# Mobile vacuum glass-lifting crane

**Who needs it and why**
- Hire companies that supply glazing contractors. Façade panes have outgrown hand-lifting, and tower cranes cannot reach under slabs and scaffolds.
- Users change weekly, so it must be simple, rugged and quick to service.

**Lifting**
- 1,125 kg with the pane's back face 320 mm ahead of the front tyres, centre up to 2 m high.
- 330 kg with that face 2 m ahead, and separately with the pane's centre 4 m high.
- Also hoist a hanging 330 kg pane through 4 m of height, 2 m ahead of the tyres.
- Hold panes upright or flat, and turn them half a turn in their own plane.
- Set panes while standing parallel to the façade; make the last 40 mm sideways without driving.
- Grip panes from 3.5 x 2.2 m; adapt to smaller ones without tools.
- EN 13155: after one suction failure, the rest holds twice the load.

**Getting there** (vacuum frame off)
- Through a doorway 1,050 mm wide and 2,000 mm high; at most 3.2 m long.
- At most 2,000 kg complete, for goods lifts.
- At most 1.6 m wide when set up to lift.
- One person walks with it at 4 km/h, turns it almost on the spot, and climbs short 10% ramps unladen.
- It stops by itself before an open slab edge ahead.

**Duty and site**
- No exhaust. Twenty panes a shift, about three minutes of powered movement each; recharged overnight from 230 V.
- Rain and dust; no daily greasing.

**Business**
- 40 machines a year.
- Works cost €40,000 complete; at most €15,000 of special tooling.
- Processes and suppliers are open.

## Design

**Two loads, two levers**

The brief holds two cases: 1,125 kg (11.0 kN) close in, and 330 kg (3.2 kN) far out. Whatever sits between boom and pane lengthens both levers. The head and vacuum frame together put the pane's face 592 mm ahead of the tilt pin.

**Staying upright below 2,000 kg**

At full reach the pane hangs 2.73 m ahead of the front axle. Ballast alone could balance it, but two stabilisers move the tipping line 339 mm forward, to the front edges of their feet. That is worth (1,560 + 330) x 0.339 = 641 kg m. Ballast 1.58 m behind the axle would need another 405 kg to match it, and would use up the mass allowance. So I take legs plus 280 kg of flame-cut steel.

The legs swing sideways about fore-and-aft pins, and fold up inside the tyres' width. At the point of tipping with the heavy pane, two feet share 26.3 kN: 13.2 kN x 0.43 m = 5.7 kNm a leg. The 63 mm cylinder pushes only 4.95 kNm, but its check valve holds 350 bar, or 7.5 kNm. The legs brace the machine; they need not lift it.

**Two metres of reach from a short machine**

One moving section with a 2 m stroke needs a longer base tube. It would put the closed tilt pin 0.95 m further forward, making the machine about 3.8 m long. Two strokes of 1,000 mm keep it at 2.83 m with the hoist fitted and the tiller folded.

The tubes are 140 x 190, 120 x 170 and 100 x 150 mm, all with 5 mm walls. The load limiter caps the moment at the base tube's mouth at 19 kNm. The middle tube there sees 19 kNm / 131 cm³ = 145 MPa, so stock S355 will do, and the cost aim rules out dearer high-strength tube.

Across 375 mm between pad centres, that moment presses with 51 kN. The nylon tail pads therefore bear on two lands beside the outer tube's webs, not on the middle of its flat wall.

Pad friction is about 2 x 51 x 0.15 = 15 kN; the first telescope cylinder pushes 31 kN. At 250 bar it would push 71 kN, while a 40 mm rod over the whole strut's 2,215 mm length buckles at 52 kN. A port relief valve at 120 bar limits it to 34 kN.

The heavy pane asks 11.0 kN x 2.27 m = 25 kNm of the lift, or an estimated 31 with boom and frame. A 90 mm ram at 210 bar gives 134 kN x 0.314 m = 42 kNm on its shortest lever.

**A tower over a steered axle**

Two rear wheels side by side on one kingpin steer 80° each way. The turning centre then lies 270 mm from the middle line, between the front wheels. Two separately steered wheels would need linkage and more width for that angle.

The boom pivot stands above this axle. Upright columns would block the tiller's swing, so they lean back 20° from feet further forward. Each is a closed box of 12 mm cheeks and 8 mm straps. The pane alone brings 22.8 kNm / (2 x 137 cm³) = 83 MPa to their feet.

**Putting the pane where it belongs**

The head tilts through 164°. A cylinder acting directly on a lever would keep only about a seventh of that lever at the ends. Rockers and links keep at least 63 mm of effective lever, and 91 mm or more where panes stand upright. There the cylinder gives 7.55 kNm; the heavy pane takes 11.0 x 0.592 = 6.5, and about 7.4 with the frame. That puts its weight at its back face. In solid glass, 1,125 kg on 3.5 x 2.2 m is 58 mm thick, so its centre lies 29 mm further out: 0.3 more, or about 7.7, which is too much on the shortest of those levers.

A bought helical actuator swivels the head 90° each way with 2.75 kNm. With its axis level, a 330 kg pane asks 3.2 kN x 0.442 m = 1.4 kNm, or 3.2 x 0.567 = 1.8 with the spacer.

Two 40 mm chromed bars carry 50 mm of side shift each way. They stand 150 mm apart, and the heavy pane loads them with 11.0 x 0.309 / 0.15 = 23 kN. The shift cylinder pulls 20 kN; a 5° cross slope asks about 1 kN plus friction.

A self-locking worm drive turns the pane with 1.2 kNm. At full load the pane must therefore be gripped within 109 mm of its centre.

**Gripping twice over**

Twelve 360 mm cups form two circuits of six, each balanced about the frame's centre. Six cups hold 6 x 0.0962 m² x 80 kPa x 0.5 friction = 23 kN in shear, 2.1 times the load.

Arms of 60 x 3 mm tube slide into 70 mm sockets. With a flat pane, a long arm's two cups bring 1.13 kNm / 11.7 cm³ = 97 MPa. Hand-fitted pins, knobs and hose couplings let the user rearrange arms and cups without tools.

**A pane on a rope**

The frame hangs on the head by four studs in keyholes, locked by a plunger. The upper studs stand wider apart, so it seats one way up only. The same coupling takes the winch, and a second one, on the tilting bracket of a mast, takes the frame below the hook.

Swivelled, a pane on the bare head stands inside the tyres' width. A 125 mm spacer, with studs at its back and keyholes at its front, carries light ones past them. For the tyres 100 mm would do, but its locking knob would then have 9 mm of room and needs 10. The limiter can't tell that the spacer is fitted, so it must be marked for 330 kg (the marking isn't in the model yet), and up to that load the limiter takes it as fitted when it works out sideways tipping. It weighs 18 kg, and two knobs hold it on the left rear cover when it isn't in use.

The winch pulls 650 Nm / 0.052 m = 12.5 kN. That leaves only 1.5 kN beside the heaviest pane, less than frame and mast weigh, so such panes go directly on the head. Two electric actuators tilt the mast's bracket with at least 3.3 kNm; a 330 kg pane asks 3.2 x 0.431 = 1.4 kNm.

**Power for twenty panes**

Sixty minutes of pumping at 190 A takes 190 Ah. Four 107 Ah batteries at 24 V would hold 214 Ah and end nearly flat; six hold 321 Ah. The 30 A charger needs about 11 hours from empty.

A bought transaxle can drive the front wheels at 5 km/h; the controller holds them to 4, and to 2 with a pane. An unladen 10% ramp asks 1,560 x 9.81 x (0.10 + 0.02 rolling) x 0.215 m = 395 Nm at the wheels, against 280 continuous and 660 peak.

**What forty a year pays for**

Moulds and castings would spend the tooling money on a few dozen parts. Plates are laser-cut, folded and welded, with pin bores reamed in line afterwards. Tubes are sawn; hubs and pins are turned. Drives, cylinders, wheels and cups are bought.

Pivot pins are hard-chromed 42CrMo4. Except at the feet and the tiller, the links turn on them in PTFE-lined bushes or eyes, so they run dry. A screw through the head of most pins stops them turning in their forks.

**Hoses, assembly and service**

Two drag chains run beside the boom: the left serves the telescope, the right the head. The vacuum frame has its own battery, pumps and radio, so it needs only one lead: below the hook it feeds the tilt actuators, and on the head it tells the controller which tool is fitted.

The welded chassis takes legs, transaxle, ballast and steering, then batteries and covers. The boom is nested on a bench, lowered into the tower and pinned; head, winch and frame follow. In service, the control tray lifts out through the lid to uncover the batteries, and the frame's back panel slides off from behind its coupler.

**Check against the brief**

- Heavy pane: geometry met, 361 mm ahead at 2 m high. Stability is to be tested.
- Light pane: geometry met, 2.51 m ahead or 4.50 m high. Tipping is estimated at 430 kg at full reach; to be tested.
- Hanging pane: missed on level ground, where the pane's centre gets only about 1.2 m high at 2 m ahead. The 4 m is there only when hoisting from below a slab edge: the drum takes 17 turns x 0.327 m = 5.6 m of rope in one layer. A question for the buyer: is that enough? With a low boom the limiter should stop 330 kg about 150 mm short of full reach, still some 2.3 m ahead; to be tested.
- Upright: met, except that at 1,125 kg the tilt lacks some 0.2 kNm on its shortest upright lever. Flat: met for light panes, on the head up to 24° of boom angle and on the hook above that; missed for large panes near 1,125 kg, which are too heavy for the hook and, with the boom in, would meet the hood or the lift ram. The controller doesn't know a pane's size: it takes every heavy one for 3.5 x 2.2 m, and stops every move before such a pane touches the machine; must it lie flat at all? The buyer decides. Half turn: met, 180° each way, though on the hook the pane must first be tilted a few degrees to clear the rope.
- Parallel to the façade: met for light panes, with the spacer and the legs up; missed for heavy ones. Swivelled 90°, a pane's back face stands 442 mm from the machine's middle line, inside the tyres' 475 mm, so without the spacer the machine must stand at an angle. The spacer brings light panes 442 + 125 - 475 = 92 mm outside the tyres. The tilt can't bear it with the heaviest: 11.0 x 0.717 = 7.9 kNm, against 7.55. With the heaviest panes, the legs up and the boom at 30°, the limiter should allow only 45° of swivel; with the boom in and level, a 2.2 m high pane would meet the front tyre. May heavy panes be set at an angle?
- Sideways adjustment: met along the pane, 50 mm each way; missed toward a façade that the machine stands parallel to. Swivelled 90°, the shift runs along the façade, so the last 40 mm toward it need a second shift between boom and swivel.
- Pane size: met, the cups span 3.06 x 1.89 m. Toolless change: met.
- Suction reserve: 2.1 calculated; wet glass is to be tested. Wet friction is usually 0.2 to 0.3, so 1.3 at best. At 0.2, six cups hold twice 470 kg; above that, glass and cups must be wiped dry before gripping, and a marking on the frame, still to be drawn, must say so.
- Doorway and length: met, 951 mm wide, about 1.55 m high, 2.83 m long with the tiller folded.
- Set-up width: met, 1,454 mm, and about 1,520 while the legs swing.
- Mass: not shown yet. The design figure is 1,560 kg, 1,578 with the spacer, but the drawn pieces add up to nearer 1,800 kg of the 2,000 allowed, without the nose joint's new plates, so it must be weighed.
- Speed and turning: met. Ramp: met at peak torque, for short climbs only.
- Slab edge: met by calculation at limited speed; to be tested, with the reaction time. The sensor sees 596 mm ahead of the axle. At 5 km/h, 2,685 kg would need 0.84 m to stop, and the unladen machine 0.49 m plus reaction time. So the controller holds travel to 2 km/h with a pane, 0.84 x (2/5)² = 0.13 m, and to 4 km/h without, 0.49 x (4/5)² = 0.31 m. Unladen, that leaves 0.28 m, or 0.25 s, to react. At the drawn pieces' 1,800 kg it takes 0.36 m, and leaves 0.23 m, or 0.21 s.
- No exhaust: met, every drive runs on batteries.
- Shift: 190 of 321 Ah before travel, and the frame's own 18 Ah battery; both to be tested. Overnight charging: 190 Ah / 30 A = 6.3 hours at least, to be tested. The frame needs its own 12 V charger, which the model lacks so far; one of 5 A would take 18 Ah / 5 A = 3.6 hours at least.
- Weather and greasing: pivots run dry, but the boom pads need grease; the interval and the covers' resistance to rain are to be tested.
- Cost and tooling: not costed; shop hours and suppliers' prices must be set against €40,000 and €15,000 before release. Stock S355, shared pieces and tool-free processes serve both.

Three weak spots remain. Tilt lacks some 0.2 kNm at 1,125 kg on its shortest upright lever, so its linkage or cylinder must be made stronger. A weld at the boom's nose may approach S355's yield with that load swivelled, so it needs strain gauges. The joint misses the usual crane margin, 355 / 1.5 = 237 MPa, and must first be strengthened. Its plates and welds, and what their weight at the tip costs in tilt and reach, have still to be worked out; the model that follows doesn't have them. Side shift and steering have no sensors, so the limiter assumes their worst positions and gives away some capacity.

**Next**

1. The nose joint is worked out and strengthened, the tilt given more torque, and the second shift designed, before release.
2. The buyer answers three questions.

design.py (build123d, millimetres) builds the pieces and their assembly, and ends with product, the parts list, where each made piece names the folder of its shop programs. Part 1 of 6:

FILE: design.py
"""Battery-hydraulic glazing robot, 1,125 kg class, with winch, tilt adapter and twelve-cup vacuum frame.

The machine faces -y and +x is its left side. Boom, head, legs and adapter are laid out in side frames
(X along the link, Y up, Z across); the vacuum frame has X to the right, Y up and Z toward the pane.
"""
import functools
from collections import Counter
from math import acos, atan2, cos, degrees, dist, pi, radians, sin, tan

from build123d import *


def turned(point, angle):
    """A point of a sketch, turned about the origin."""
    c, s = cos(radians(angle)), sin(radians(angle))
    return point[0] * c - point[1] * s, point[0] * s + point[1] * c


def circle_of(count, diameter, start=0):
    return [turned((diameter / 2, 0), start + 360 * k / count) for k in range(count)]


def corners(x, y):
    return [(x, y), (-x, y), (-x, -y), (x, -y)]


def plus(a, b):
    return tuple(p + q for p, q in zip(a, b))


def heading(a, b):
    return degrees(atan2(b[1] - a[1], b[0] - a[0]))


LEFT, RIGHT = SIDES = (1, -1)

BOOM_ANGLE, HEAD_ANGLE, FRAME_YAW, FRAME_HEIGHT = 47, -42, 72, 1255
BOOM_RANGE, HEAD_RANGE = (-20, 60), (-114, 50)
SWIVEL, SHIFT, STEER, TILLER_LIFT = 90, 50, 80, 67
LEG_RANGE, ADAPTER_RANGE = (-8, 100), (-10, 100)  # the feet reach 60 below the tyres; the pane comes plumb and flat however the mast hangs
PAYLOAD = 330

# Fits
PIN_PLAY, CHROME_UM, END_PLAY = 0.08, 20, 1  # off every pivot pin before its hard chrome, and off a hub between welded plates
WELD_GAP = 0.3  # round a tube or hub in its cut-out
PIN_S, PIN_LINK, PIN_M, PIN_L = 25, 35, 40, 50
PIN_BOLT = {PIN_S: 10, PIN_LINK: 12, PIN_M: 12, PIN_L: 12}
PIN_HEAD, WASHER_T, SMALL_WASHER_T, GROMMET_HOLE = 5, 4, 1.6, 28
# A screw through each pin's head keeps it from turning in its fork: its distance from the shank, the head's rim, and its bearing in each fork
KEEPER_OUT, PIN_RIM = 7.5, 13
KEEPER = {"beam": 90, "leg": 200, "boom": -90, "ram foot": 0, "ram head": 90, "anchor": -90, "tilt": 125, "rocker": 150, "rod": 180, "yoke": -90, "tiller": 180, "adapter": 0}
RING_FIT, CONE_FIT = 0.03, 0.02  # interference of bearing seats: P7 in a housing, m6 on the kingpin
BUSH = {PIN_S: (28, 25), PIN_LINK: (39, 20), PIN_M: (44, 30), PIN_L: (55, 50)}  # outside, length
CLEAR = {3: 3.4, 4: 4.5, 5: 5.5, 6: 6.6, 8: 9, 10: 11, 12: 13.5, 16: 17.5}
PITCH = {3: 0.5, 4: 0.7, 5: 0.8, 6: 1, 8: 1.25, 10: 1.5, 12: 1.75, 16: 2}
SHEET = 2  # covers

# Wheels: 16 x 6-8 solid tyres on five-bolt rims
WIDTH, WHEELBASE = 951, 1540
TYRE_R, TYRE_W, TREADS = 215, 150, 16
RIM_R, RIM_SEAT_R, RIM_OFFSET, RIM_DISC, RIM_PILOT = 128, 106, 55, 10, 80
FRONT_HUB_X, REAR_HUB_X = WIDTH / 2 - RIM_OFFSET, 150
HUB_FLANGE_D, HUB_FLANGE_T = 150, 16
WHEEL_BOLTS = circle_of(5, 115)
HUB_BEARING, HUB_BACK = (30, 62, 16), 75  # 6206

# Chassis
HALF, SIDE_T, KEEL_Z, FLOOR_Z, FLOOR_T, FLOOR_Y, SILL_Z = 300, 10, 180, 184, 6, 270, 436
INSIDE, FLOOR_TOP = HALF - SIDE_T, FLOOR_Z + FLOOR_T
BULKHEAD_Y, WALL_T, WAIST_Y, TAIL_Y = 1213, 12, 1320, 1803
DECK_Z, DECK_T, SHELF_Z, SHELF_T, SPINE_X, SKIRT_Z = 627, 15, 445, 10, 85, 400
DECK_TOP, SHELF_TOP = DECK_Z + DECK_T, SHELF_Z + SHELF_T
SADDLE_X, SADDLE_Z, SADDLE_T, SADDLE_HALF = 215, 270, 15, 80
AXLE_BOLTS = [(250, -45), (250, 45)]
BALLAST_X, BALLAST_Y, BALLAST_T, TAIL_BALLAST, RIB_END = 98, 1325, 170, (166, 190), 1420
BALLAST_BOLTS = [(268, 1375), (200, 1700)]
REAR_COVER_SCREW, LASHING_EYE, REAR_COVER_TOP = (1430, 540), (1740, 540), 636
TRANSMITTER, HOLSTER_Y, HOLSTER_SCREW, HOLSTER_BACK, HOLSTER_SEAT = (224, 114, 70), 1570, 80, 9, 4  # on the right rear cover
HOLSTER_SCREWS = [(HOLSTER_Y + s * HOLSTER_SCREW, REAR_COVER_SCREW[1]) for s in SIDES]
TAIL_SCREWS, TAIL_T = [(s * 55, z) for s in SIDES for z in (470, 535, 600)], 4
SWITCH_AT, SWITCH_D = (380, 340), 22
RACK_Y, RACK_Z, RACK_W, RACK_H, RACK_DEPTH, RACK_T, RACK_SCREW, RACK_KNOB = (600, 800, 1000, 1200), 212, 110, 180, 78, 2, 76, 140

# Hood
HOOD_X, HOOD_BOTTOM, SHOULDER_Z, HOOD_TOP, CROWN_X, LEDGE_X = HALF + SHEET, 395, 662, 732, 252, 222
RIDGE_Y, SHOULDER_Y, BROW_Y, BONNET_FALL, CHIN = 160, 135, -170, 30, (-208, 442)
HOOD_SCREWS = [(y, 412) for y in (-185, 300, 740, 1260)]
LID_Y, BOW_Y, LID_SCREW_X, BOW_T = (197, 1290), (464, 1130), 170, 8
GUARD_LINE, GUARD_X, GUARD_T = [(-205, 345), (-110, 462), (120, 462), (235, 330)], 440, 2
NOSE_HALF, NOSE_KNEE, NOSE_RISE, NOSE_LENGTH, NOSE_SCREWS = 95, 340, 51, 220, [(-50, 268), (50, 268)]
LAMP_AT, SENSOR_SCREWS = (0, 160), [(-25, 75), (25, 75), (0, 35)]
SENSOR_WINDOW, SENSOR_WINDOW_DROP = (50, 26, 4), 24  # in the nose box's apron, below the knee

# Under the hood
BATTERY = (171, 330, 220)  # 12 V, 107 Ah block
BATTERY_X, BATTERY_Y, TERMINAL_Y, TIE_X, STRAP_T = (-177, 0, 177), (680, 1020), 120, 276, 6
STRAP_Y, BATTERY_PLAY, POLE_D, POLE_HEIGHT, TIE_LENGTH = (680, 960), 1, 18, 8, 260
BATTERY_TIES = [(s * TIE_X, y) for y in STRAP_Y for s in SIDES]
# The tray lifts out through the lid and uncovers the batteries; the valves and their hoses stay on a shelf of their own
TRAY_Z, TRAY_T, TRAY_HALF, TRAY_Y, VALVE_SHELF_Y = 440, 3, 215, (520, 1030), (1036, 1205)
TRAY_SCREW_X, TRAY_SCREW_Y, SHELF_SCREW_Y, LEDGE_W, LEDGE_T = 202, (545, 1017), (1060, 1185), 40, 8
TRAY_PORT, PACK_Y, PACK_BOLTS = (57, 780), 350, [(-10, -60), (-10, 60)]
# Units on the tray and the shelf: centre, size
VALVES, SAFETY, TRACTION = ((0, 1120), (380, 130, 110)), ((-115, 930), (190, 150, 70)), ((110, 930), (200, 150, 70))
CHARGER, CONTACTOR, FUSE = ((-75, 640), (260, 150, 85)), ((110, 590), (90, 70, 80)), ((150, 675), (110, 45, 40))
FUSE_BOX, MACHINE_RADIO = ((150, 770), (110, 70, 45)), ((245, 1122), (80, 90, 50))
EARTH_AT, LUG_SHEET = (-160, 545), 0.8
FLOOR_VENT, LEVEL_AT = 120, (-235, 590)  # a vent under each battery, and the chassis's inclinometer on the bulkhead
TRAY_UNITS, SHELF_UNITS = (SAFETY, TRACTION, CHARGER, CONTACTOR, FUSE, FUSE_BOX), (VALVES, MACHINE_RADIO)

# Steering
KINGPIN_BEARING, KINGPIN_D, SLEEVE_D, AXLE_D = (50, 80, 20), 76, 110, 45  # 32010
KINGPIN_SEAL, SEAL_ROOM = (58, 80, 8), 9  # a lip seal lies outside each bearing
KINGPIN_SCREWS, POST_SCREWS = circle_of(3, 30), circle_of(4, 130, 0)
KINGPIN_DOWELS, DOWEL_D, DOWEL_LENGTH, DOWEL_DEPTH, SHIM_T = circle_of(3, 32, 60), 8, 20, 10, 1.5
STEER_FLANGE_D, STEER_FLANGE_T, STEER_RECESS, POST_FOOT_T, PEG_R, PEG_D = 180, 20, 11, 10, 102, 20
POST_Z = DECK_TOP + STEER_FLANGE_T + POST_FOOT_T
POST_T, TILLER_HINGE, TILLER_ANGLE = 10, (250, 243), 18
TILLER_W, TILLER_H, TILLER_WALL, TILLER_TAIL, TILLER_LENGTH, TILLER_SCREWS, STOP_D = 40, 60, 3, 45, 310, (255, 290), 12
FRICTION_T, WAVE_T = 2, 3.5  # on either side of the tiller a friction washer, and a wave washer that is 4 high free and 1.8 flat
POST_GAP = TILLER_W / 2 + FRICTION_T + WAVE_T
TILLER_STOPS = [plus(TILLER_HINGE, turned((x, -(TILLER_H + STOP_D) / 2), TILLER_ANGLE + lift)) for x, lift in ((70, 0), (-35, TILLER_LIFT))]

# Stabilisers; points of a leg are measured from its pivot
BEAM_Y, BEAM_GAP, BEAM_WEB_X, BEAM_TOP = -220, 98, 130, 290
LEG_Y, LEG_PIVOT, LEG_GAP, LEG_T, LEG_HUB_D = BEAM_Y - WALL_T - BEAM_GAP / 2, (235, 215), 76, 10, 45
STANCE, FOOT_HALF, FOOT_Z, FOOT_T, FOOT_LUG_GAP, FOOT_ROCK = 1454, 62, 45, 6, 27, 10
FOOT_PIN = (STANCE / 2 - FOOT_HALF - LEG_PIVOT[0], FOOT_Z - LEG_PIVOT[1])
LEG_EAR, LEG_ANCHOR, HOSE_PORT = (420, -90), (-45, 105), (115, 385)
BEAM_PORTS = [(0, NOSE_KNEE + 50), *[(s * HOSE_PORT[0], HOSE_PORT[1]) for s in SIDES]]

# Tower; its points are measured across and along a column from the boom pivot
PIVOT_Y, PIVOT_Z, TOWER_LEAN, COLUMN_HALF, COLUMN_IN, COLUMN_OUT, TOWER_STRAP_T = 1540, 1185, 20, 65, 128, 228, 8
TOWER_BORE = PIN_L + 0.2  # the boom pin slides through four cheeks, and stands still in them
TOWER_DRAIN, TOWER_DRAIN_Y = 16, 1305  # through the deck, inside each column
CROSS_TUBE, RAM_FOOT, LUG_X, LUG_T, TOWER_SCREWS = 120, (-110, -400), 70, 15, [(-20, -130), (-20, -210)]

# Boom; u runs along it from the pivot, v square to it, "left" across it
AXIS_V, BOOM_WALL, BOOM_CORNER, STROKE = 165, 5, 10, 1000
BASE, MIDDLE, INNER = (140, 190), (120, 170), (100, 150)
BASE_U, MIDDLE_U, INNER_U = (-220, 1300), (790, 2355), (1870, 3405)
COLLAR_T, COLLAR_RIM, RAM_EYE, FOOT_HUB_D = 20, 22, (1080, -15), 80
COLLAR_DOUBLER_T, COLLAR_DOUBLER_LEFT = 12, 94
EYE_U, EYE_LEFT = (490, 1100), 45
PAD_T, PUCK_D, PUCK_HOLE, PUCK_U, SPIGOT_H, SPIGOT_PLAY = 4.5, 48, 24, (35, 135), 4.5, 0.4
TAIL_PAD_LENGTH, TAIL_PAD_LIP, TAIL_PAD_LAND, TAIL_PAD_RELIEF = 160, 7, 7, 1.5
DIAPHRAGM_U, DIAPHRAGM_T, TAIL_CAP_T = 8, 10, 5
REEL_D, REEL_DEPTH, REEL_FLANGE, REEL_SCREWS, WIRE_Y = 70, 42, (108, 80, 4), corners(46, 30), 20  # the boom's length sensor
PAD_W, PAD_DEPTH, PAD_LIP, PAD_LIP_T, PAD_SCREWS = 98, 100, 25, 12, [(-22, 16), (22, 16)]
TELE_LEFT, TELE_V, TELE_LENGTH, TELE_BOLT = 150, (215, 145), 1100, 36
FIRST_TELE, SECOND_TELE = (70, 60, 40), (60, 50, 32)  # barrel, bore, rod; the first is a strut of 2,215 when it is out
FLOAT_HOLE, FLOAT_NECK, FLOAT_FLANGE, FLOAT_PLAY = 34, 28, (50, 8), 0.5  # the second rod's end floats 3 each way in the inner collar
ANCHOR_U, ANCHOR_GAP, ANCHOR_T, SADDLE_PLATE_T, DOUBLER_U = 120, 32, 12, 12, (85, 300)
PORT_AT, PORT_HEIGHT, PIPE_D, PIPE_WALL, PIPE_RISE, PIPE_R, PIPE_DEPTH = (120, 1020), 62, 10, 1.5, 45, 20, 10
CHAIN_TRAY_U, CHAIN_TRAY_END, CHAIN_TRAY_V, CHAIN_TRAY_W, CHAIN_TRAY_LIP, CHAIN_T = 130, {LEFT: 880, RIGHT: 1200}, 20, 76, 24, 3
CHAIN_LEFT, CHAIN_RIGHT, BRACKET_U, BRACKET_T = 215, -140, (310, 550, 800), 8
CHAIN, CHAIN_ROOM, CHAIN_R, CHAIN_ANCHOR_T = (66, 35), (56, 25), 100, 6  # drag chain: outside, inside, bend; it runs in its tray with 2 of play a side
CHAIN_BEND_U = {LEFT: 690, RIGHT: 1150}
CHAIN_V = CHAIN_TRAY_V + CHAIN_T + CHAIN[1] / 2 + CHAIN_R
CHAIN_COVER_V, CHAIN_COVER_LENGTH = 2 * CHAIN_V - CHAIN_TRAY_V, 1225
COUPLINGS, NOSE_SOCKET, NOSE_SOCKET_D = [(-159, 218), (-159, 182)], (-116, 204), 32
PLUG, PLUG_SEAT, PLUG_LENGTH, LEVER_T, PLUG_PEG = (34, 48), 22, 68, 3, (5, 4)  # a peg's diameter, and its height on the plug
YOKE_SOCKET, YOKE_PLUG_LENGTH = (-130, 246), 55
INCLINOMETER, INCLINOMETER_SCREW, LEAD_CLIP, CLIP_REACH = (-75, 175), 24, (-63, 100), 12

# Tilt linkage, measured from the tilt pin
NOSE, TILT_V, NOSE_GAP, HEAD_T, NOSE_ROOT = 270, 20, 67, 15, (62, 222)
BRIDGE_LENGTH, BRIDGE_FALL, LINER = 40, 32, (70, 80, 20)  # the lower bridge falls with the nose plates' edge, under the rockers
ROCKER_PIVOT, ROCKER_LENGTH, LINK_LENGTH, YOKE_EYE = (-80, -5), 190, 180, (15, 85)  # the link stays 50 or more from the tilt pin
ROCKER_GAP, LINK_GAP, LINK_T, EYE_R, LINK_HUB_D, YOKE_HUB_D = 38, 17, 20, 38, 50, 60
TILT_ANCHOR, ANCHOR_BOSS_D, ANCHOR_BOSS_T, TILT_EYE_D, DIMPLE_D, DIMPLE = (-800, 148), 60, 15, 64, 8.5, 8
TILT_PORTS, TILT_PORT_D = [(3376, 135), (3376, 165)], 16

# Head, measured from the tilt pin
HEAD_Y, SWIVEL_Y, YOKE_FACE_X, YOKE_FACE_HALF = 120, 105, 55, 95
YOKE_BOLTS, YOKE_DOWELS, YOKE_DOWEL = corners(20, 62), [(0, -75), (0, 75)], (16, 30)
DOWEL_SLOT = 1  # the upper dowel's travel in the swivel's pad, along the line of the two
HEAD_VALVE_X, HEAD_VALVE_Y, HEAD_VALVE_LEFT, HEAD_VALVE_SCREWS = (-80, 170), (-100, -55), (105, 175), (120, 160)
HEAD_COILS, COIL_D, COIL_H, HEAD_SENSOR_X = (-45, 15, 135), 45, 46, -45
SWIVEL_X, SWIVEL_D, SWIVEL_HALF, SWIVEL_FLANGE, SWIVEL_SCREWS = 150, 160, 115, (116, 18), circle_of(6, 90, 30)
SWIVEL_BODY, SWIVEL_SEAT_X = SWIVEL_HALF - SWIVEL_FLANGE[1] - 0.5, 60
ANGLE_SENSOR_R, ANGLE_SENSOR_SCREW = 69, 19
GUIDE_X, GUIDE_HALF, GUIDE_D, BAR_Y, BAR_PLAY, RIB_Z, GUIDE_ARM_HALF = 240, 100, 56, 75, 0.1, 55, 45
BAR_X, BAR_HALF = GUIDE_X + HEAD_T + GUIDE_D / 2, GUIDE_HALF + SHIFT
SHIFT_D, SHIFT_BORE, SHIFT_ROD, SHIFT_PORTS = 50, 40, 22, [(-12, 141), (12, 141)]
CARRIAGE_X, SOCKET_X, COUPLER_HALF, ROOF_T, ROOF_BOSS = 248, 327, 120, 12, (50, 6)
COUPLER_T, COUPLER_W, COUPLER_PLAY, STUD_D, STUD_HEAD, KEY_DROP, LOCK_Y = 20, 220, 1, 20, 36, 30, 155
STUDS = [(s * x, y) for x, y in ((92, 60), (78, -60)) for s in SIDES]  # unequal pairs, so that the plate seats one way up only
COUPLER_X = SOCKET_X + HEAD_T + COUPLER_PLAY
# The spacer sets light panes outside the tyres; when it is off the head, it hangs on the left rear cover by the holes that the right one has for the holster
SPACER, SPACER_CHEEK_X, SPACER_SCREW_Y = 125, 40, 15
SPACER_SCREWS = [(s * HOLSTER_SCREW, SPACER_SCREW_Y) for s in SIDES]

# Winch
WINCH_FOOT_X, WINCH_FOOT_Y, WINCH_HALF, WINCH_CHEEK_Z = 406, (-65, 287), 110, 50
DRUM_AT, DRUM_R, DRUM_HALF, WINCH_BOLTS, ROPE_D, ROPE_LEFT = (510, 80), 48, 75, corners(89, 88), 8, 40
WINCH_HOOD_LINE, WINCH_HOOD_SCREWS = [(399, 297), (541, 271), (667, 98), (637, -18), (580, -94)], (220, 260)
FAIRLEAD_X, FAIRLEAD_T, FAIRLEAD_HALF, FAIRLEAD_WINDOW, GUSSET_Y = (378, 545), 20, 115, 80, (15, 70)
ROLLER_X, ROLLER_D, ROLLER_AXLE_D = (416, 505), 40, 17

# Hook, measured up from the frame's centre
WEIGHT_V, WEIGHT_D, WEIGHT_H, TERMINAL_D, SWIVEL_V, BOWL_V, BOWL_R, HOOK_D = 1465, 100, 170, 18, 1330, 1268, 32, 22
BOW_D, BOW_R, MAST_TOP, CAP_T = 18, 26, 1160, 10

# Tilt adapter, measured from its pivot
HANG_DEPTH, ADAPTER_DEPTH = 160, 350  # rope and pivot behind the frame's face; the arms and knobs turn in front of the jib and the hook
MAST, MAST_WALL, MAST_FOOT, MAST_KNEE, MAST_HUB_D, EAR_GAP = (90, 60), 5, -40, 900, 40, 46
ACTUATOR_TOP, ACTUATOR_LEVER, ACTUATOR_Z, ACTUATOR_EYE = (-110, 850), (-145, -115), 84.5, 52
HANDLE_WEB_Y, HANDLE_X, HANDLE_Y, HANDLE_ENDS, HANDLE_TUBE = -75, 20, -350, (-300, 740), 45
MAST_SOCKET_Y, MAST_SOCKET_BACK, MAST_SOCKET_SCREWS = 400, 45, (10, 35)

# Vacuum frame
SPAN, BOX_X, BOX_Y, BOX_DEPTH, RAIL, RAIL_WALL = 3064, 412, 225, 130, 60, 4
SOCKET, SOCKET_WALL, SOCKET_LENGTH, SOCKET_PIN, ARM, ARM_WALL, LOCK_PIN = 70, 4, 165, 100, 60, 3, 16
COTTER_D, COTTER_HOLE, LOCK_HOLE, ARM_HOLE, CUP_SLEEVE = 3, 3.5, 16.5, 16.3, (20, 3)
LOCK_PLAY = 1.5  # along the pin; a coated socket at its upper limit takes 0.9 of it
COTTER_Z = -SOCKET - LOCK_PLAY - COTTER_D / 2
SLANT, SLANT_LENGTH, SLANT_PIN, LONG_ARM_START, SHORT_ARM_START, ARM_END = 25, 200, 150, 70, 7, 50
TIE_SCREWS = (120, 240)  # beyond the lock pin, in both flanks of an arm; they take the ties of its hose
CUP_D, CLOTH, CUP_BACK, CUP_FACE, STAR_T, CUP_POSTS, NIPPLE_R = 360, 1, 48, 86, 6, corners(42, 42), 110
# An arm has one place in its socket. The span is set to the pane by the choice of arms and of cup seats: two on each arm, one on each socket
LONG_CUPS, SHORT_CUPS, SOCKET_CUP = (590, (SPAN / 2 - CUP_D / 2 - CLOTH - BOX_X) / cos(radians(SLANT))), (390, 540), 35
WEB_Z, WEB_T = -24, 8
SLEW_D, SLEW_RING_D, SLEW_H, SLEW_RING_H, SLEW_SCREWS = 210, 150, 70, 76, circle_of(6, 184)
WORM_Y, SLEW_MOTOR_END, ENCODER = -118, 300, (60, 38)
DISC_D, DISC_BOLTS, FRAME_HUB_H = 180, circle_of(10, 125, 90), 48
PANEL_SCREWS, BACK_SCREWS = corners(338, 151), corners(350, BOX_Y - RAIL / 2) + corners(60, BOX_Y - RAIL / 2)
BACK_HALF, BACK_SLOT, FILLER_SCREWS = (BOX_X - 25, BOX_Y - 14), SLEW_RING_D + 6, BACK_SCREWS[-2:]
VACUUM_X, VACUUM_Z, VACUUM_THREAD, VACUUM_PITCH = (-250, -190, -130, 130, 190, 250), -105, 13.2, 1.337  # G1/4
GAUGES, GAUGE_SCREWS, RECEIVER = [(-150, 128), (150, 128)], circle_of(3, 75, 270), ((-305, 90), (160, 150, 75))
RAIL_PORT, RAIL_PORT_D, RAIL_SWITCH = (45, -101), 34, (115, -101)  # the receiver's leads; the isolator in one short rail, the charge socket in the other
STOP_BUTTON_X, GLAND_X, GLAND_HEIGHT, TOOL_LEAD_D = -90, -330, 26, 10  # in the top rail, and in the bottom one
VENT, VENTS = (70, 6), [(x, y) for x in range(240, 331, 15) for y in (-105, 105)]
RECEIVER_SCREWS = [plus(RECEIVER[0], (0, s * (RECEIVER[1][0] / 2 - 15))) for s in SIDES]
# Units in the frame box: centre, size
FRAME_BATTERY, FRAME_TIES = ((-247, -64), (167, 181, 76)), [(-339, -64), (-155, -64)]
FRAME_POLE_Y, POLE_H, FRAME_FUSE = 66, 4, (60, 26, 12)
PUMPS, TANKS, VACUUM_VALVES = [(270, -30), (270, 48)], [(-235, 66), (-235, 130)], [(150, -35), (150, 35)]
PUMP, TANK, VACUUM_VALVE = (140, 70, 70), (200, 62, 62), (66, 50, 56)
TRAPS, TRAP = [(-25, 138), (55, 138)], (70, 40, 60)
PLANT = [(c, size) for centres, size in ((PUMPS, PUMP), (TANKS, TANK), (TRAPS, TRAP), (VACUUM_VALVES, VACUUM_VALVE)) for c in centres]
BOARD_AT, BOARD, BOARD_HOLES, BOARD_LIFT = (255, 126), (110, 64, 1.6), corners(50, 27), 10
BOARD_PLUGS = {"supply": (-36, 22), "pump 1": (-12, 22), "pump 2": (12, 22), "valve 1": (34, 22), "valve 2": (34, -22), "receiver": (-30, -22)}

# Hollow sections: width, height, wall, corner
CROSS_SECTION, TILLER_SECTION, MAST_SECTION = (CROSS_TUBE, CROSS_TUBE, 10, 15), (TILLER_W, TILLER_H, TILLER_WALL, 6), (*MAST, MAST_WALL, 8)
STEM_SECTION, HANDLE_SECTION = (40, 40, 3, 6), (HANDLE_TUBE, HANDLE_TUBE, 2, 4)
RAIL_SECTION, SOCKET_SECTION, ARM_SECTION = (RAIL, BOX_DEPTH, RAIL_WALL, 8), (SOCKET, SOCKET, SOCKET_WALL, 8), (ARM, ARM, ARM_WALL, 6)


# Worked out from the sizes above
def rocker_eye(head_angle):
    """Where rocker, link and tilt rod meet."""
    eye = turned(YOKE_EYE, head_angle)
    span = dist(ROCKER_PIVOT, eye)
    opening = degrees(acos((ROCKER_LENGTH**2 + span**2 - LINK_LENGTH**2) / (2 * ROCKER_LENGTH * span)))
    return plus(ROCKER_PIVOT, turned((ROCKER_LENGTH, 0), heading(ROCKER_PIVOT, eye) + opening))


RAM_FOOT_SIDE = (-turned(RAM_FOOT, -TOWER_LEAN)[0], turned(RAM_FOOT, -TOWER_LEAN)[1])
ROCKER_EYE, LINK_EYE = rocker_eye(HEAD_ANGLE), turned(YOKE_EYE, HEAD_ANGLE)
# Eye to eye: shut, as drawn, open
LIFT_SPAN = [dist(RAM_FOOT_SIDE, turned(RAM_EYE, a)) for a in (BOOM_RANGE[0], BOOM_ANGLE, BOOM_RANGE[1])]
TILT_SPAN = [dist(TILT_ANCHOR, rocker_eye(a)) for a in (HEAD_RANGE[1], HEAD_ANGLE, HEAD_RANGE[0])]
LEG_SPAN = [dist(LEG_ANCHOR, turned(LEG_EAR, a)) for a in (LEG_RANGE[1], 0, LEG_RANGE[0])]
ACTUATOR_SPAN = [dist(ACTUATOR_TOP, turned(ACTUATOR_LEVER, -a)) for a in (ADAPTER_RANGE[1], 0, ADAPTER_RANGE[0])]
JIB = (ADAPTER_DEPTH - HANG_DEPTH, MAST_TOP - MAST_KNEE)
JIB_LEAN, JIB_LENGTH = 90 - heading((0, 0), JIB), dist((0, 0), JIB)
FRAME_COUPLER_Z = WEB_Z - SLEW_RING_H - FRAME_HUB_H - COUPLER_T
EAR_X = ADAPTER_DEPTH + FRAME_COUPLER_Z - COUPLER_PLAY - HEAD_T
BROW_Z = HOOD_TOP - (RIDGE_Y - BROW_Y) * tan(radians(BONNET_FALL))
TILT_BARREL = TILT_SPAN[2] - TILT_SPAN[0] + 137
TELE_U, ROD_END_U = MIDDLE_U[1] - COLLAR_T - TELE_LENGTH, INNER_U[1] - COLLAR_T - FLOAT_FLANGE[1]

# Materials and finishes
S355, S235, DC01, PIN_STEEL, NYLON = "structural steel S355", "mild steel S235", "steel DC01", "alloy steel 42CrMo4", "PA6"
RED, GREY, BLACK, SILVER = "#b5121f paint", "#3b424b paint", "#141414 paint", "#b4b9bf paint"
ZINC, CHROME, BLACK_PLASTIC, RUBBER = "zinc steel", "chrome", "black plastic", "black rubber"


# ---------------------------------------------------------------- Parts list
PIECES, _threads = {}, []


def listed(name, **data):
    """Enters a piece in the parts list, and builds it once."""
    def enter(make):
        @functools.cache
        @functools.wraps(make)
        def build():
            _threads.clear()
            shape = make()
            shape.label = name
            PIECES[name] = {**data, **({"threads": list(_threads)} if _threads else {})} if "bought" in data else {"folder": make.__name__[5:], **data}
            return shape
        return build
    return enter


def made(name, material, finish, **data):
    return listed(name, material=material, finish=finish, **data)


def bought(name, what, finish, grams, **data):
    return listed(name, bought=what, finish=finish, grams=grams, **data)


# ---------------------------------------------------------------- Sketch features
def outline(*points, mode=Mode.ADD):
    """A polygon; a third number rounds that corner."""
    marks = []
    for before, here, after in zip(points[-1:] + points[:-1], points, points[1:] + points[:1]):
        corner = Vector(here[:2])
        if len(here) == 2:
            marks.append((corner,))
            continue
        back, ahead = (Vector(before[:2]) - corner).normalized(), (Vector(after[:2]) - corner).normalized()
        half, r = radians(back.get_angle(ahead)) / 2, here[2]
        marks.append((corner + back * (r / tan(half)), corner + (back + ahead).normalized() * (r / sin(half) - r), corner + ahead * (r / tan(half))))
    _close(marks, mode)


def belt(*wheels, mode=Mode.ADD):
    """The outline that runs anticlockwise round circles (x, y, r); r = 0 is a corner, a negative r a hollow."""
    normals = [heading(a, b) - degrees(acos((a[2] - b[2]) / dist(a[:2], b[:2]))) for a, b in zip(wheels, wheels[1:] + wheels[:1])]
    marks = []
    for (x, y, r), enter, leave in zip(wheels, normals[-1:] + normals[:-1], normals):
        sweep = (leave - enter) % 360 if r > 0 else -((enter - leave) % 360)
        marks.append(tuple(Vector(plus((x, y), turned((r, 0), enter + sweep * k))) for k in ((0, 0.5, 1) if r else (0,))))
    _close(marks, mode)


def _close(marks, mode):
    edges = []
    for here, after in zip(marks, marks[1:] + marks[:1]):
        if len(here) == 3:
            edges.append(Edge.make_three_point_arc(*here))
        if (here[-1] - after[0]).length > 1e-6:
            edges.append(Edge.make_line(here[-1], after[0]))
    face = Face(Wire(edges))
    add(face if face.normal_at().Z > 0 else -face, mode=mode)


def panel(x0, x1, y0, y1, r=0, mode=Mode.ADD):
    outline(*[(x, y, r) if r else (x, y) for x, y in ((x0, y0), (x1, y0), (x1, y1), (x0, y1))], mode=mode)


def holes(d, *centres):
    with Locations(*centres):
        Circle(d / 2, mode=Mode.SUBTRACT)


def pin_holes(d, fork, *centres):
    """The holes of pivot pins, each with the tapped hole for its keeper screw."""
    holes(d, *centres)
    holes(6, *[plus(centre, turned((round(d) / 2 + KEEPER_OUT, 0), KEEPER[fork])) for centre in centres])


def hollow_section(w, h, wall, r):
    RectangleRounded(w, h, r)
    RectangleRounded(w - 2 * wall, h - 2 * wall, r - wall, mode=Mode.SUBTRACT)


# ---------------------------------------------------------------- Solid features
def block(x0, x1, y0, y1, z0, z1, r=0, mode=Mode.ADD):
    """A box between two corners; r rounds its upright edges."""
    box = Solid.make_box(x1 - x0, y1 - y0, z1 - z0, Plane((x0, y0, z0)))
    add(box.fillet(r, box.edges().filter_by(Axis.Z)) if r else box, mode=mode)


def boss(d, start, end, mode=Mode.ADD):
    way = Vector(end) - Vector(start)
    add(Solid.make_cylinder(d / 2, way.length, Plane(start, z_dir=way)), mode=mode)


def drill(d, start, end):
    boss(d, start, end, Mode.SUBTRACT)


def revolved(*points, at=Plane.XY, mode=Mode.ADD):
    """A half section of (radius, z) or (radius, z, corner radius), revolved about Z."""
    with BuildSketch() as half:
        outline(*points)
    add(at * Solid.revolve(Plane.XZ * half.face(), 360, Axis.Z), mode=mode)


def thread(male, d, start, end, pitch=None):
    _threads.append({"male": male, "d": d, "pitch": pitch or PITCH[d], "from": tuple(Vector(start)), "to": tuple(Vector(end))})


def tapped(d, mouth, way, depth):
    """A blind tapped hole; the core hole runs on three pitches and ends in the drill's point."""
    core, floor = (d - PITCH[d]) / 2, depth + 3 * PITCH[d]
    revolved((0, 0), (d / 2, 0), (d / 2, depth), (core, depth), (core, floor), (0, floor + core / tan(radians(59))), at=Plane(mouth, z_dir=way), mode=Mode.SUBTRACT)
    thread(False, d, mouth, Vector(mouth) + Vector(way) * depth)


def blind_hole(d, mouth, way, depth):
    revolved((0, 0), (d / 2, 0), (d / 2, depth), (0, depth + d / 2 / tan(radians(59))), at=Plane(mouth, z_dir=way), mode=Mode.SUBTRACT)


def hexagon(across, z0, z1, centre=(0, 0), mode=Mode.ADD):
    points = [(*plus(centre, p), z0) for p in circle_of(6, across / cos(pi / 6))]
    add(Solid.extrude(Face(Wire.make_polygon(points)), (0, 0, z1 - z0)), mode=mode)


def mitre(z, angle, keep, about=Axis.Y):
    """A saw cut through the tube's axis at z, turned by angle about X or Y."""
    split(bisect_by=Plane((0, 0, z), z_dir=Vector(0, 0, 1).rotate(about, angle)), keep=keep)


def folded(t, r, inward, *faces):
    """Sheet metal from its faces, each a list of corners on one surface of the sheet, whose metal lies toward
    inward on the first face. The first two corners of every further face lie on an earlier one's edge: the bend."""
    faces = [[Vector(p) for p in face] for face in faces]
    normal = (faces[0][1] - faces[0][0]).cross(faces[0][2] - faces[0][1]).normalized()
    normals, bends = [normal if normal.dot(Vector(inward)) > 0 else -normal], []
    for k, face in enumerate(faces[1:], 1):
        root, along = face[0], (face[1] - face[0]).normalized()
        off = lambda p: p - root - along * (p - root).dot(along)
        parent = next(i for i in range(k) if sum(off(p).length < 1e-3 for p in faces[i]) > 1)
        into = [max(map(off, faces[i]), key=lambda v: v.length).normalized() for i in (parent, k)]
        angle, hinge = 180 - into[0].get_angle(into[1]), into[1].cross(into[0]).normalized()
        outer = into[1].dot(normals[parent]) > 0
        normals.append(normals[parent].rotate(Axis((0, 0, 0), hinge), angle))
        bends.append((parent, k, root, into, hinge, angle, (r + t if outer else r), outer))
    for parent, k, root, into, _, angle, radius, _ in bends:
        for i, way in zip((parent, k), into):
            depth = lambda p: (p - root).dot(way) - radius * tan(radians(angle) / 2)
            kept = []
            for p, q in zip(faces[i], faces[i][1:] + faces[i][:1]):
                kept += [p] * (depth(p) > 0) + ([p + (q - p) * (depth(p) / (depth(p) - depth(q)))] if depth(p) * depth(q) < 0 else [])
            faces[i] = kept
    solids = [Solid.extrude(Face(Wire.make_polygon(face)), n * t) for face, n in zip(faces, normals)]
    for parent, k, root, into, hinge, angle, radius, outer in bends:
        setback = radius * tan(radians(angle) / 2)
        ends = [[(p - root).dot(hinge) for p in faces[i] if abs((p - root).dot(way) - setback) < 1e-4] for i, way in zip((parent, k), into)]
        a, b = (root + into[0] * setback + hinge * s for s in (max(map(min, ends)), min(map(max, ends))))
        n = normals[parent]
        edge = Face(Wire.make_polygon([a, b, b + n * t, a + n * t]))
        solids.append(Solid.revolve(edge, angle, Axis(a + n * (radius if outer else -radius), hinge)))
    add(solids[0].fuse(*solids[1:], tol=1e-4).clean())


def strip(line, z0, z1):
    """The faces of a strip that is folded along a line of (x, y) corners."""
    return [[(*a, z0), (*a, z1), (*b, z1), (*b, z0)] for a, b in zip(line, line[1:])]


# ---------------------------------------------------------------- Standard parts
@functools.cache
def hex_bolt(d, length):
    across, high = {8: (13, 5.3), 10: (16, 6.4), 12: (18, 7.5), 16: (24, 10)}[d]
    with BuildPart() as part:
        hexagon(across, 0, high)
        boss(d, (0, 0, 0), (0, 0, -length))
    return listed(f"Hex bolt M{d}x{length}", bought=f"ISO4017 M{d}x{length}")(lambda: part.part)()


@functools.cache
def cap_screw(d, length):
    head, key = {3: (5.5, 2.5), 5: (8.5, 4), 6: (10, 5), 8: (13, 6), 10: (16, 8), 12: (18, 10)}[d]
    with BuildPart() as part:
        revolved((0, -length), (d / 2, -length), (d / 2, 0), (head / 2, 0), (head / 2, d), (0, d))
        hexagon(key, 0.45 * d, d, mode=Mode.SUBTRACT)
    return listed(f"Cap screw M{d}x{length}", bought=f"ISO4762 M{d}x{length}")(lambda: part.part)()


@functools.cache
def button_screw(d, length, name=None):
    head, high, key = {4: (7.6, 2.2, 2.5), 5: (9.5, 2.75, 3), 6: (10.5, 3.3, 4), 8: (14, 4.4, 5)}[d]
    with BuildPart() as part:
        revolved((0, -length), (d / 2, -length), (d / 2, 0), (head / 2, 0), (head / 2, high, 0.8 * high), (0, high))
        hexagon(key, 0.4 * high, high, mode=Mode.SUBTRACT)
    return listed(name or f"Button screw M{d}x{length}", bought=f"ISO7380 M{d}x{length}")(lambda: part.part)()


def keeper_screw():
    return button_screw(6, 12, "Keeper screw")


@functools.cache
def dowel(name, d, length):
    with BuildPart() as part:
        boss(d, (0, 0, 0), (0, 0, length))
    return listed(name, bought=f"ISO2338 {d}x{length}")(lambda: part.part)()


@functools.cache
def nut(d):
    across, high = {4: (7, 3.2), 6: (10, 5.2), 8: (13, 6.8)}[d]
    with BuildPart() as part:
        hexagon(across, 0, high)
        drill(d, (0, 0, 0), (0, 0, high))
    return listed(f"Nut M{d}", bought=f"ISO4032 M{d}")(lambda: part.part)()


@listed("Washer M6", bought="ISO7089 M6")
def make_washer():
    with BuildPart() as part:
        revolved((3.2, 0), (6, 0), (6, SMALL_WASHER_T), (3.2, SMALL_WASHER_T))
    return part.part


@functools.cache
def grommet(wall, hole=GROMMET_HOLE):
    r, lip = hole / 2, 3 if hole > 20 else 1
    with BuildPart() as part:
        revolved((r - 2, 2, 0.5), (r + lip, 2, 0.5), (r + lip, 0), (r, 0), (r, -wall), (r + 1, -wall), (r - 0.5, -wall - 3), (r - 2, -wall - 3, 0.5))
    return listed(f"Grommet {wall}", bought=f"cable grommet for a hole of {hole} in a wall of {wall}", material="rubber", finish=RUBBER)(lambda: part.part)()


@functools.cache
def bush(d, short=None):
    """Lined with PTFE, so that no pivot needs grease: 140 MPa swinging, 250 at rest."""
    outside, length = BUSH[d][0], short or BUSH[d][1]
    with BuildPart() as part:
        revolved((d / 2, -length), (outside / 2 - 0.5, -length), (outside / 2, 1 - length), (outside / 2, 0), (d / 2, 0))
    what = f"maintenance-free wrapped bush {d} x {outside} x {length}, ISO 3547, PTFE lining on bronze"
    return listed(f"Short bush {d}" if short else f"Bush {d}", bought=what, material="phosphor bronze", finish="bronze")(lambda: part.part)()


def bearing_ring(size, inner):
    bore, outside, width = size
    race, seat, play = (bore + 0.35 * (outside - bore)) / 2, (bore if inner else outside) / 2, -0.03 if inner else 0.03
    with BuildPart() as part:
        revolved((seat, 0), (race + play, 0), (race + play, width / 4 - play), (race + 5 + play, width / 4 - play), (race + 5 + play, 3 * width / 4 + play),
                 (race + play, 3 * width / 4 + play), (race + play, width), (seat, width))
    return part.part


# ---------------------------------------------------------------- Families of pieces
def pivot_pin(d, grip, kept=True):
    """A headed pin with a lead-in, tapped for its end bolt; the shank points to -z and the keeper screw stands toward +x."""
    r, head = (d - PIN_PLAY) / 2, d / 2 + (PIN_RIM if kept else 5)
    with BuildPart() as part:
        revolved((0, -grip), (r - 1, -grip), (r, 2 - grip), (r, 0), (head, 0), (head, PIN_HEAD - 0.5), (head - 0.5, PIN_HEAD), (0, PIN_HEAD))
        tapped(PIN_BOLT[d], (0, 0, -grip), (0, 0, 1), 25)
        if kept:
            drill(CLEAR[6], (d / 2 + KEEPER_OUT, 0, 0), (d / 2 + KEEPER_OUT, 0, PIN_HEAD))
    return part.part


def pin_washer(d):
    with BuildPart() as part:
        with BuildSketch():
            Circle(d / 2 + 5.5)
            holes(CLEAR[PIN_BOLT[d]], (0, 0))
        extrude(amount=WASHER_T)
    return part.part


def pivot_hub(outside, d, length):
    """A tube that is welded into a link, bored for a bush at each end."""
    r, bore, half = outside / 2, BUSH[d][0] / 2, length / 2
    with BuildPart() as part:
        revolved((bore + 0.5, -half), (r - 0.5, -half), (r, 0.5 - half), (r, half - 0.5), (r - 0.5, half), (bore + 0.5, half), (bore, half - 0.5), (bore, 0.5 - half))
    return part.part


def barrel(span, outside, bore, rod, eye, foot, piston, gland):
    """A cylinder's barrel along X from its eye (pin, outside, width); the piston has 1 to spare at each end."""
    pin, eye_d, eye_w = eye
    room = foot + span[2] - span[0] + piston + 2
    boss(eye_d, (0, 0, -eye_w / 2), (0, 0, eye_w / 2))
    revolved((0, pin / 2 + 2), (min(outside, eye_w) / 2 - 6, pin / 2 + 2), (outside / 2, foot - 8), (outside / 2, room + gland - 3), (outside / 2 - 3, room + gland), (rod / 2 + 0.1, room + gland),
             (rod / 2 + 0.1, room), (bore / 2, room), (bore / 2, foot), (0, foot), at=Plane.YZ)
    drill(pin, (0, 0, -eye_w / 2), (0, 0, eye_w / 2))
    return room + gland


def piston_rod(span, bore, rod, eye, foot, piston):
    """A cylinder's rod, from its eye back along -X to the piston."""
    pin, eye_d, eye_w = eye
    back = foot + 1 - span[0]
    boss(eye_d, (0, 0, -eye_w / 2), (0, 0, eye_w / 2))
    boss(rod, (-pin / 2 - 2, 0, 0), (back, 0, 0))
    boss(bore - 0.2, (back, 0, 0), (back + piston, 0, 0))
    drill(pin, (0, 0, -eye_w / 2), (0, 0, eye_w / 2))


def feet(size):
    """The two fixing holes under a bought unit."""
    return [(s * (size[0] / 2 - 15), 0) for s in SIDES]


def case(size, screw, r=6):
    """The body of a bought unit, tapped from below."""
    block(-size[0] / 2, size[0] / 2, -size[1] / 2, size[1] / 2, 0, size[2], r)
    for x, y in feet(size):
        tapped(screw, (x, y, 0), (0, 0, 1), 2 * screw)


def fixings(*units):
    return [plus(centre, foot) for centre, size in units for foot in feet(size)]


@made("Pin washer 25", S235, ZINC)
def make_pin_washer_25():
    return pin_washer(PIN_S)


@made("Pin washer 35", S235, ZINC)
def make_pin_washer_35():
    return pin_washer(PIN_LINK)


@made("Pin washer 40", S235, ZINC)
def make_pin_washer_40():
    return pin_washer(PIN_M)


@made("Pin washer 50", S235, ZINC)
def make_pin_washer_50():
    return pin_washer(PIN_L)


# ---------------------------------------------------------------- Chassis weldment
@made("Side plate", S355, RED)
def make_side_plate():
    with BuildPart() as part:
        with BuildSketch():
            outline((BEAM_Y, KEEL_Z), (-SADDLE_HALF, KEEL_Z), (-SADDLE_HALF, SADDLE_Z, 10), (SADDLE_HALF, SADDLE_Z, 10), (SADDLE_HALF, KEEL_Z), (WAIST_Y - 50, KEEL_Z),
                    (WAIST_Y, SKIRT_Z), (WAIST_Y, DECK_Z), (BULKHEAD_Y - 60, DECK_Z), (BULKHEAD_Y - 210, SILL_Z + 20, 40), (200, SILL_Z + 20), (0, SILL_Z), (BEAM_Y, SILL_Z))
            holes(6, *HOOD_SCREWS)
            holes(8, *[(y + s * RACK_SCREW, RACK_Z + RACK_H / 2) for y in RACK_Y for s in SIDES])
            holes(SWITCH_D, SWITCH_AT)
        extrude(amount=SIDE_T)
    return part.part


@made("Floor plate", S355, RED)
def make_floor_plate():
    with BuildPart() as part:
        with BuildSketch():
            panel(-INSIDE, INSIDE, FLOOR_Y, BULKHEAD_Y + WALL_T)
            holes(CLEAR[8], *BATTERY_TIES)
            holes(CLEAR[10], *[(x, PACK_Y + y) for x, y in PACK_BOLTS])
            holes(FLOOR_VENT, *[(x, y) for x in BATTERY_X for y in BATTERY_Y])
        extrude(amount=FLOOR_T)
    return part.part


@made("Bulkhead", S355, RED)
def make_bulkhead():
    with BuildPart() as part:
        with BuildSketch():
            panel(-INSIDE, INSIDE, FLOOR_TOP, DECK_Z)
            holes(5, *[plus(LEVEL_AT, (s * INCLINOMETER_SCREW, 0)) for s in SIDES])
        extrude(amount=WALL_T)
    return part.part


@made("Deck plate", S355, RED)
def make_deck_plate():
    with BuildPart() as part:
        with BuildSketch():
            outline((-HALF, BULKHEAD_Y), (HALF, BULKHEAD_Y), (HALF, TAIL_Y, 6), (-HALF, TAIL_Y, 6))
            holes(SLEEVE_D + WELD_GAP, (0, WHEELBASE))
            holes(TOWER_DRAIN, *[(s * (COLUMN_IN + COLUMN_OUT) / 2, TOWER_DRAIN_Y) for s in SIDES])
        extrude(amount=DECK_T)
    return part.part


@made("Ballast shelf", S355, RED)
def make_ballast_shelf():
    with BuildPart() as part:
        with BuildSketch():
            panel(-INSIDE, INSIDE, BULKHEAD_Y + WALL_T, TAIL_Y - WALL_T)
            holes(SLEEVE_D + WELD_GAP, (0, WHEELBASE))
            holes(CLEAR[16], *[(s * x, y) for s in SIDES for x, y in BALLAST_BOLTS])
        extrude(amount=SHELF_T)
    return part.part


@made("Spine web", S355, RED)
def make_spine_web():
    with BuildPart() as part:
        with BuildSketch():
            panel(BULKHEAD_Y + WALL_T, TAIL_Y - WALL_T, SHELF_TOP, DECK_Z)
        extrude(amount=WALL_T)
    return part.part


@made("Tower rib", S355, RED)
def make_tower_rib():  # under each tower cheek, between deck and shelf
    with BuildPart() as part:
        with BuildSketch():
            panel(BULKHEAD_Y + WALL_T, RIB_END, SHELF_TOP, DECK_Z)
        extrude(amount=WALL_T)
    return part.part


@made("Tail ballast", S235, RED)
def make_tail_ballast():  # between the spine webs
    with BuildPart() as part:
        with BuildSketch():
            RectangleRounded(*TAIL_BALLAST, 10)
        extrude(amount=BALLAST_T)
    return part.part


@made("Spine end", S355, RED)
def make_spine_end():
    with BuildPart() as part:
        with BuildSketch():
            panel(-SPINE_X - WALL_T, SPINE_X + WALL_T, SHELF_Z, DECK_Z)
            holes(8, *TAIL_SCREWS)
        extrude(amount=WALL_T)
    return part.part


@made("Kingpin sleeve", S355, RED)
def make_kingpin_sleeve():
    seat, deep, r, high = (KINGPIN_BEARING[1] - RING_FIT) / 2, SEAL_ROOM + KINGPIN_BEARING[2], SLEEVE_D / 2, DECK_TOP - SHELF_Z
    with BuildPart() as part:
        revolved((seat + 0.5, 0), (r, 0), (r, high), (seat + 0.5, high), (seat, high - 0.5), (seat, high - deep), (seat - 4, high - deep), (seat - 4, deep), (seat, deep), (seat, 0.5))
    return part.part


@made("Steering peg", S355, RED)
def make_steering_peg():
    high = POST_Z - DECK_TOP + 2
    with BuildPart() as part:
        revolved((0, 0), (PEG_D / 2, 0), (PEG_D / 2, high - 1), (PEG_D / 2 - 1, high), (0, high))
    return part.part


@made("Axle saddle", S355, RED)
def make_axle_saddle():
    with BuildPart() as part:
        with BuildSketch():
            outline((SADDLE_X, -SADDLE_HALF, 10), (INSIDE, -SADDLE_HALF), (INSIDE, SADDLE_HALF), (SADDLE_X, SADDLE_HALF, 10))
            holes(CLEAR[12], *AXLE_BOLTS)
        extrude(amount=SADDLE_T)
    return part.part


@made("Tray ledge", S355, RED)
def make_tray_ledge():
    with BuildPart() as part:
        with BuildSketch():
            panel(-11, INSIDE - TRAY_SCREW_X, -LEDGE_W / 2, LEDGE_W / 2)
            holes(6, (0, 0))
        extrude(amount=LEDGE_T)
    return part.part


BEAM_HOLES = [(s * x, z) for s in SIDES for x, z in (LEG_PIVOT, plus(LEG_PIVOT, LEG_ANCHOR))]


@made("Beam back plate", S355, RED)
def make_beam_back_plate():
    with BuildPart() as part:
        with BuildSketch():
            panel(-HALF, HALF, KEEL_Z, SILL_Z)
            pin_holes(PIN_S, "beam", *BEAM_HOLES)
            holes(GROMMET_HOLE, *BEAM_PORTS)  # leg hoses and the sensor's lead
        extrude(amount=WALL_T)
    return part.part

@made("Beam front plate", S355, RED)
def make_beam_front_plate():
    x, z = plus(LEG_PIVOT, LEG_ANCHOR)
    half = [(LEG_PIVOT[0] + 48, KEEL_Z, 25), (x + 28, z + 32, 25), (x - 25, z + 32, 25), (BEAM_WEB_X - 5, BEAM_TOP, 25)]
    with BuildPart() as part:
        with BuildSketch():
            outline(*half, *[(-a, b, r) for a, b, r in half[::-1]])
            holes(PIN_S, *BEAM_HOLES)
            holes(6, *NOSE_SCREWS)
        extrude(amount=WALL_T)
    return part.part


@made("Beam web", S355, RED)
def make_beam_web():
    with BuildPart() as part:
        with BuildSketch():
            panel(LEG_Y - BEAM_GAP / 2, LEG_Y + BEAM_GAP / 2, KEEL_Z + 5, BEAM_TOP - 5)
        extrude(amount=WALL_T)
    return part.part


def column_foot(across):
    """Where a line of a column meets the deck."""
    return (DECK_TOP - PIVOT_Z + across * sin(radians(TOWER_LEAN))) / cos(radians(TOWER_LEAN))


@made("Tower cheek", S355, RED)
def make_tower_cheek():
    """Two cheeks and two straps close a box, which is welded to the deck all round."""
    h = COLUMN_HALF
    with BuildPart() as part:
        with BuildSketch():
            outline((-h, column_foot(-h)), (h, column_foot(h)), (h, h - 40, 20), (h - 40, h, 20), (TOWER_STRAP_T / 2 - h, h), (-h, h - TOWER_STRAP_T))
            pin_holes(TOWER_BORE, "boom", (0, 0))
            holes(6, *TOWER_SCREWS)
        extrude(amount=WALL_T)
    return part.part


@made("Tower front strap", S355, RED)
def make_tower_front_strap():
    with BuildPart() as part:
        with BuildSketch():
            panel(COLUMN_IN + WALL_T, COLUMN_OUT - WALL_T, column_foot(TOWER_STRAP_T - COLUMN_HALF), COLUMN_HALF - TOWER_STRAP_T)
        extrude(amount=TOWER_STRAP_T)
    return part.part


@made("Tower back strap", S235, RED)
def make_tower_back_strap():
    h = COLUMN_HALF
    with BuildPart() as part:
        folded(TOWER_STRAP_T, 12, (-1, 0, 0), *strip([(h, column_foot(h)), (h, h - 40), (h - 40, h), (TOWER_STRAP_T / 2 - h, h)], 0, COLUMN_OUT - COLUMN_IN - 2 * WALL_T))
    return part.part


@made("Tower cross tube", S355, RED)
def make_tower_cross_tube():
    with BuildPart() as part:
        with BuildSketch():
            hollow_section(*CROSS_SECTION)
        extrude(amount=COLUMN_IN, both=True)
        drill(6, (0, 0, 0), (0, -CROSS_TUBE, 0))  # vent
    return part.part


@made("Ram foot lug", S355, RED)
def make_ram_foot_lug():
    reach = -RAM_FOOT[0] - CROSS_TUBE / 2
    with BuildPart() as part:
        with BuildSketch():
            belt((0, 0, 44), (reach, -52, 0), (reach, 52, 0))
            pin_holes(PIN_M, "ram foot", (0, 0))
        extrude(amount=LUG_T)
    return part.part


# ---------------------------------------------------------------- Ballast and covers
@made("Ballast block", S235, GREY)
def make_ballast_block():  # it slides in from behind, round the tower's ribs
    room = 7
    inner, root = COLUMN_IN + WALL_T + room, RIB_END + room
    with BuildPart() as part:
        with BuildSketch():
            outline((inner, BALLAST_Y), (HALF, BALLAST_Y), (HALF, TAIL_Y, 10), (BALLAST_X, TAIL_Y), (BALLAST_X, root), (inner, root, 10))
            panel(COLUMN_OUT - WALL_T - room, COLUMN_OUT + room, BALLAST_Y - 20, root, 10, Mode.SUBTRACT)
        extrude(amount=BALLAST_T / 2, both=True)
        for s in SIDES:  # tapped on both faces, so that one block serves either side
            for x, y in BALLAST_BOLTS:
                tapped(16, (x, y, s * BALLAST_T / 2), (0, 0, -s), 35)
        for y, _ in (REAR_COVER_SCREW, *HOLSTER_SCREWS):
            tapped(8, (HALF, y, 0), (-1, 0, 0), 18)
        tapped(16, (HALF, LASHING_EYE[0], 0), (-1, 0, 0), 28)
    return part.part


def rear_cover(side):
    line = [(HOOD_X, WAIST_Y + 3), (HOOD_X, TAIL_Y + SHEET), (SPINE_X + WALL_T, TAIL_Y + SHEET)]
    with BuildPart() as part:
        folded(SHEET, SHEET, (-1, 0, 0), *strip(line, SKIRT_Z, REAR_COVER_TOP))
        for d, (y, z) in [(8, REAR_COVER_SCREW), (16, LASHING_EYE), *[(8, point) for point in HOLSTER_SCREWS]]:
            drill(CLEAR[d], (HALF, y, z), (HOOD_X, y, z))
        if side == RIGHT:
            mirror(about=Plane.YZ, mode=Mode.REPLACE)
    return part.part


@made("Left rear cover", DC01, GREY)
def make_left_rear_cover():
    return rear_cover(LEFT)


@made("Right rear cover", DC01, GREY)
def make_right_rear_cover():
    return rear_cover(RIGHT)


@made("Tail cover", S235, RED)
def make_tail_cover():
    with BuildPart() as part:
        with BuildSketch():
            panel(2 - SPINE_X - WALL_T, SPINE_X + WALL_T - 2, SKIRT_Z, REAR_COVER_TOP, 4)
            holes(CLEAR[8], *TAIL_SCREWS)
        extrude(amount=TAIL_T)
    return part.part


@bought("Lashing eye", "bolt-on lashing point M16, 2 t", BLACK, 520)
def make_lashing_eye():
    with BuildPart() as part:
        revolved((0, -24), (8, -24), (8, 0), (22, 0), (22, 20), (0, 20))
        hexagon(24, 20, 30)
        with Locations((0, -38, 11)):
            Torus(33, 7)
        thread(True, 16, (0, 0, 0), (0, 0, -24))
    return part.part


def hood_knee(x, y):
    """On the upper edge of a side wall, where it falls with the bonnet."""
    return x, y, SHOULDER_Z - (SHOULDER_Y - y) * tan(radians(BONNET_FALL))


def side_cover(side):
    """Wall, shoulder and a ledge for the lid."""
    wall = [(HOOD_X, WAIST_Y, HOOD_BOTTOM), (HOOD_X, WAIST_Y, SHOULDER_Z), hood_knee(HOOD_X, SHOULDER_Y), hood_knee(HOOD_X, BROW_Y - 20), (HOOD_X, CHIN[0] + 3, CHIN[1] - 4), (HOOD_X, CHIN[0] + 3, HOOD_BOTTOM)]
    shoulder = [(HOOD_X, WAIST_Y, SHOULDER_Z), (HOOD_X, SHOULDER_Y + 1, SHOULDER_Z), (CROWN_X, RIDGE_Y + 1, HOOD_TOP), (CROWN_X, WAIST_Y, HOOD_TOP)]
    ledge = [(CROWN_X, RIDGE_Y + 3, HOOD_TOP), (CROWN_X, LID_Y[1], HOOD_TOP), (LEDGE_X, LID_Y[1], HOOD_TOP), (LEDGE_X, RIDGE_Y + 3, HOOD_TOP)]
    with BuildPart() as part:
        folded(SHEET, SHEET, (-1, 0, 0), wall, shoulder, ledge)
        for y, z in HOOD_SCREWS:
            drill(CLEAR[6], (HALF, y, z), (HOOD_X, y, z))
        if side == RIGHT:
            mirror(about=Plane.YZ, mode=Mode.REPLACE)
    return part.part


@made("Left side cover", DC01, GREY)
def make_left_side_cover():
    return side_cover(LEFT)


@made("Right side cover", DC01, GREY)
def make_right_side_cover():
    return side_cover(RIGHT)


@made("Bonnet", DC01, GREY)
def make_bonnet():
    x, brow = CROWN_X - 3, (BROW_Y, BROW_Z)
    jaw = [a + 0.7 * (b - a) for a, b in zip(brow, CHIN)]
    down = lambda y: (y, HOOD_TOP - (RIDGE_Y - y) * tan(radians(BONNET_FALL)))
    slope = [(CROWN_X, RIDGE_Y, HOOD_TOP), (-CROWN_X, RIDGE_Y, HOOD_TOP), (-CROWN_X, *brow), (CROWN_X, *brow)]
    cheeks = [[(s * CROWN_X, *down(RIDGE_Y - 3)), (s * CROWN_X, *down(BROW_Y + 3)), hood_knee(s * HALF, BROW_Y - 20), hood_knee(s * HALF, SHOULDER_Y - 1)] for s in SIDES]
    crown = [(x, RIDGE_Y, HOOD_TOP), (-x, RIDGE_Y, HOOD_TOP), (-x, LID_Y[0] - 2, HOOD_TOP), (x, LID_Y[0] - 2, HOOD_TOP)]
    face = [(x, *brow), (-x, *brow), (-HALF, *jaw), (-HALF, *CHIN), (HALF, *CHIN), (HALF, *jaw)]
    with BuildPart() as part:
        folded(SHEET, SHEET, (0, 0, 1), slope, crown, face, *cheeks)
    return part.part
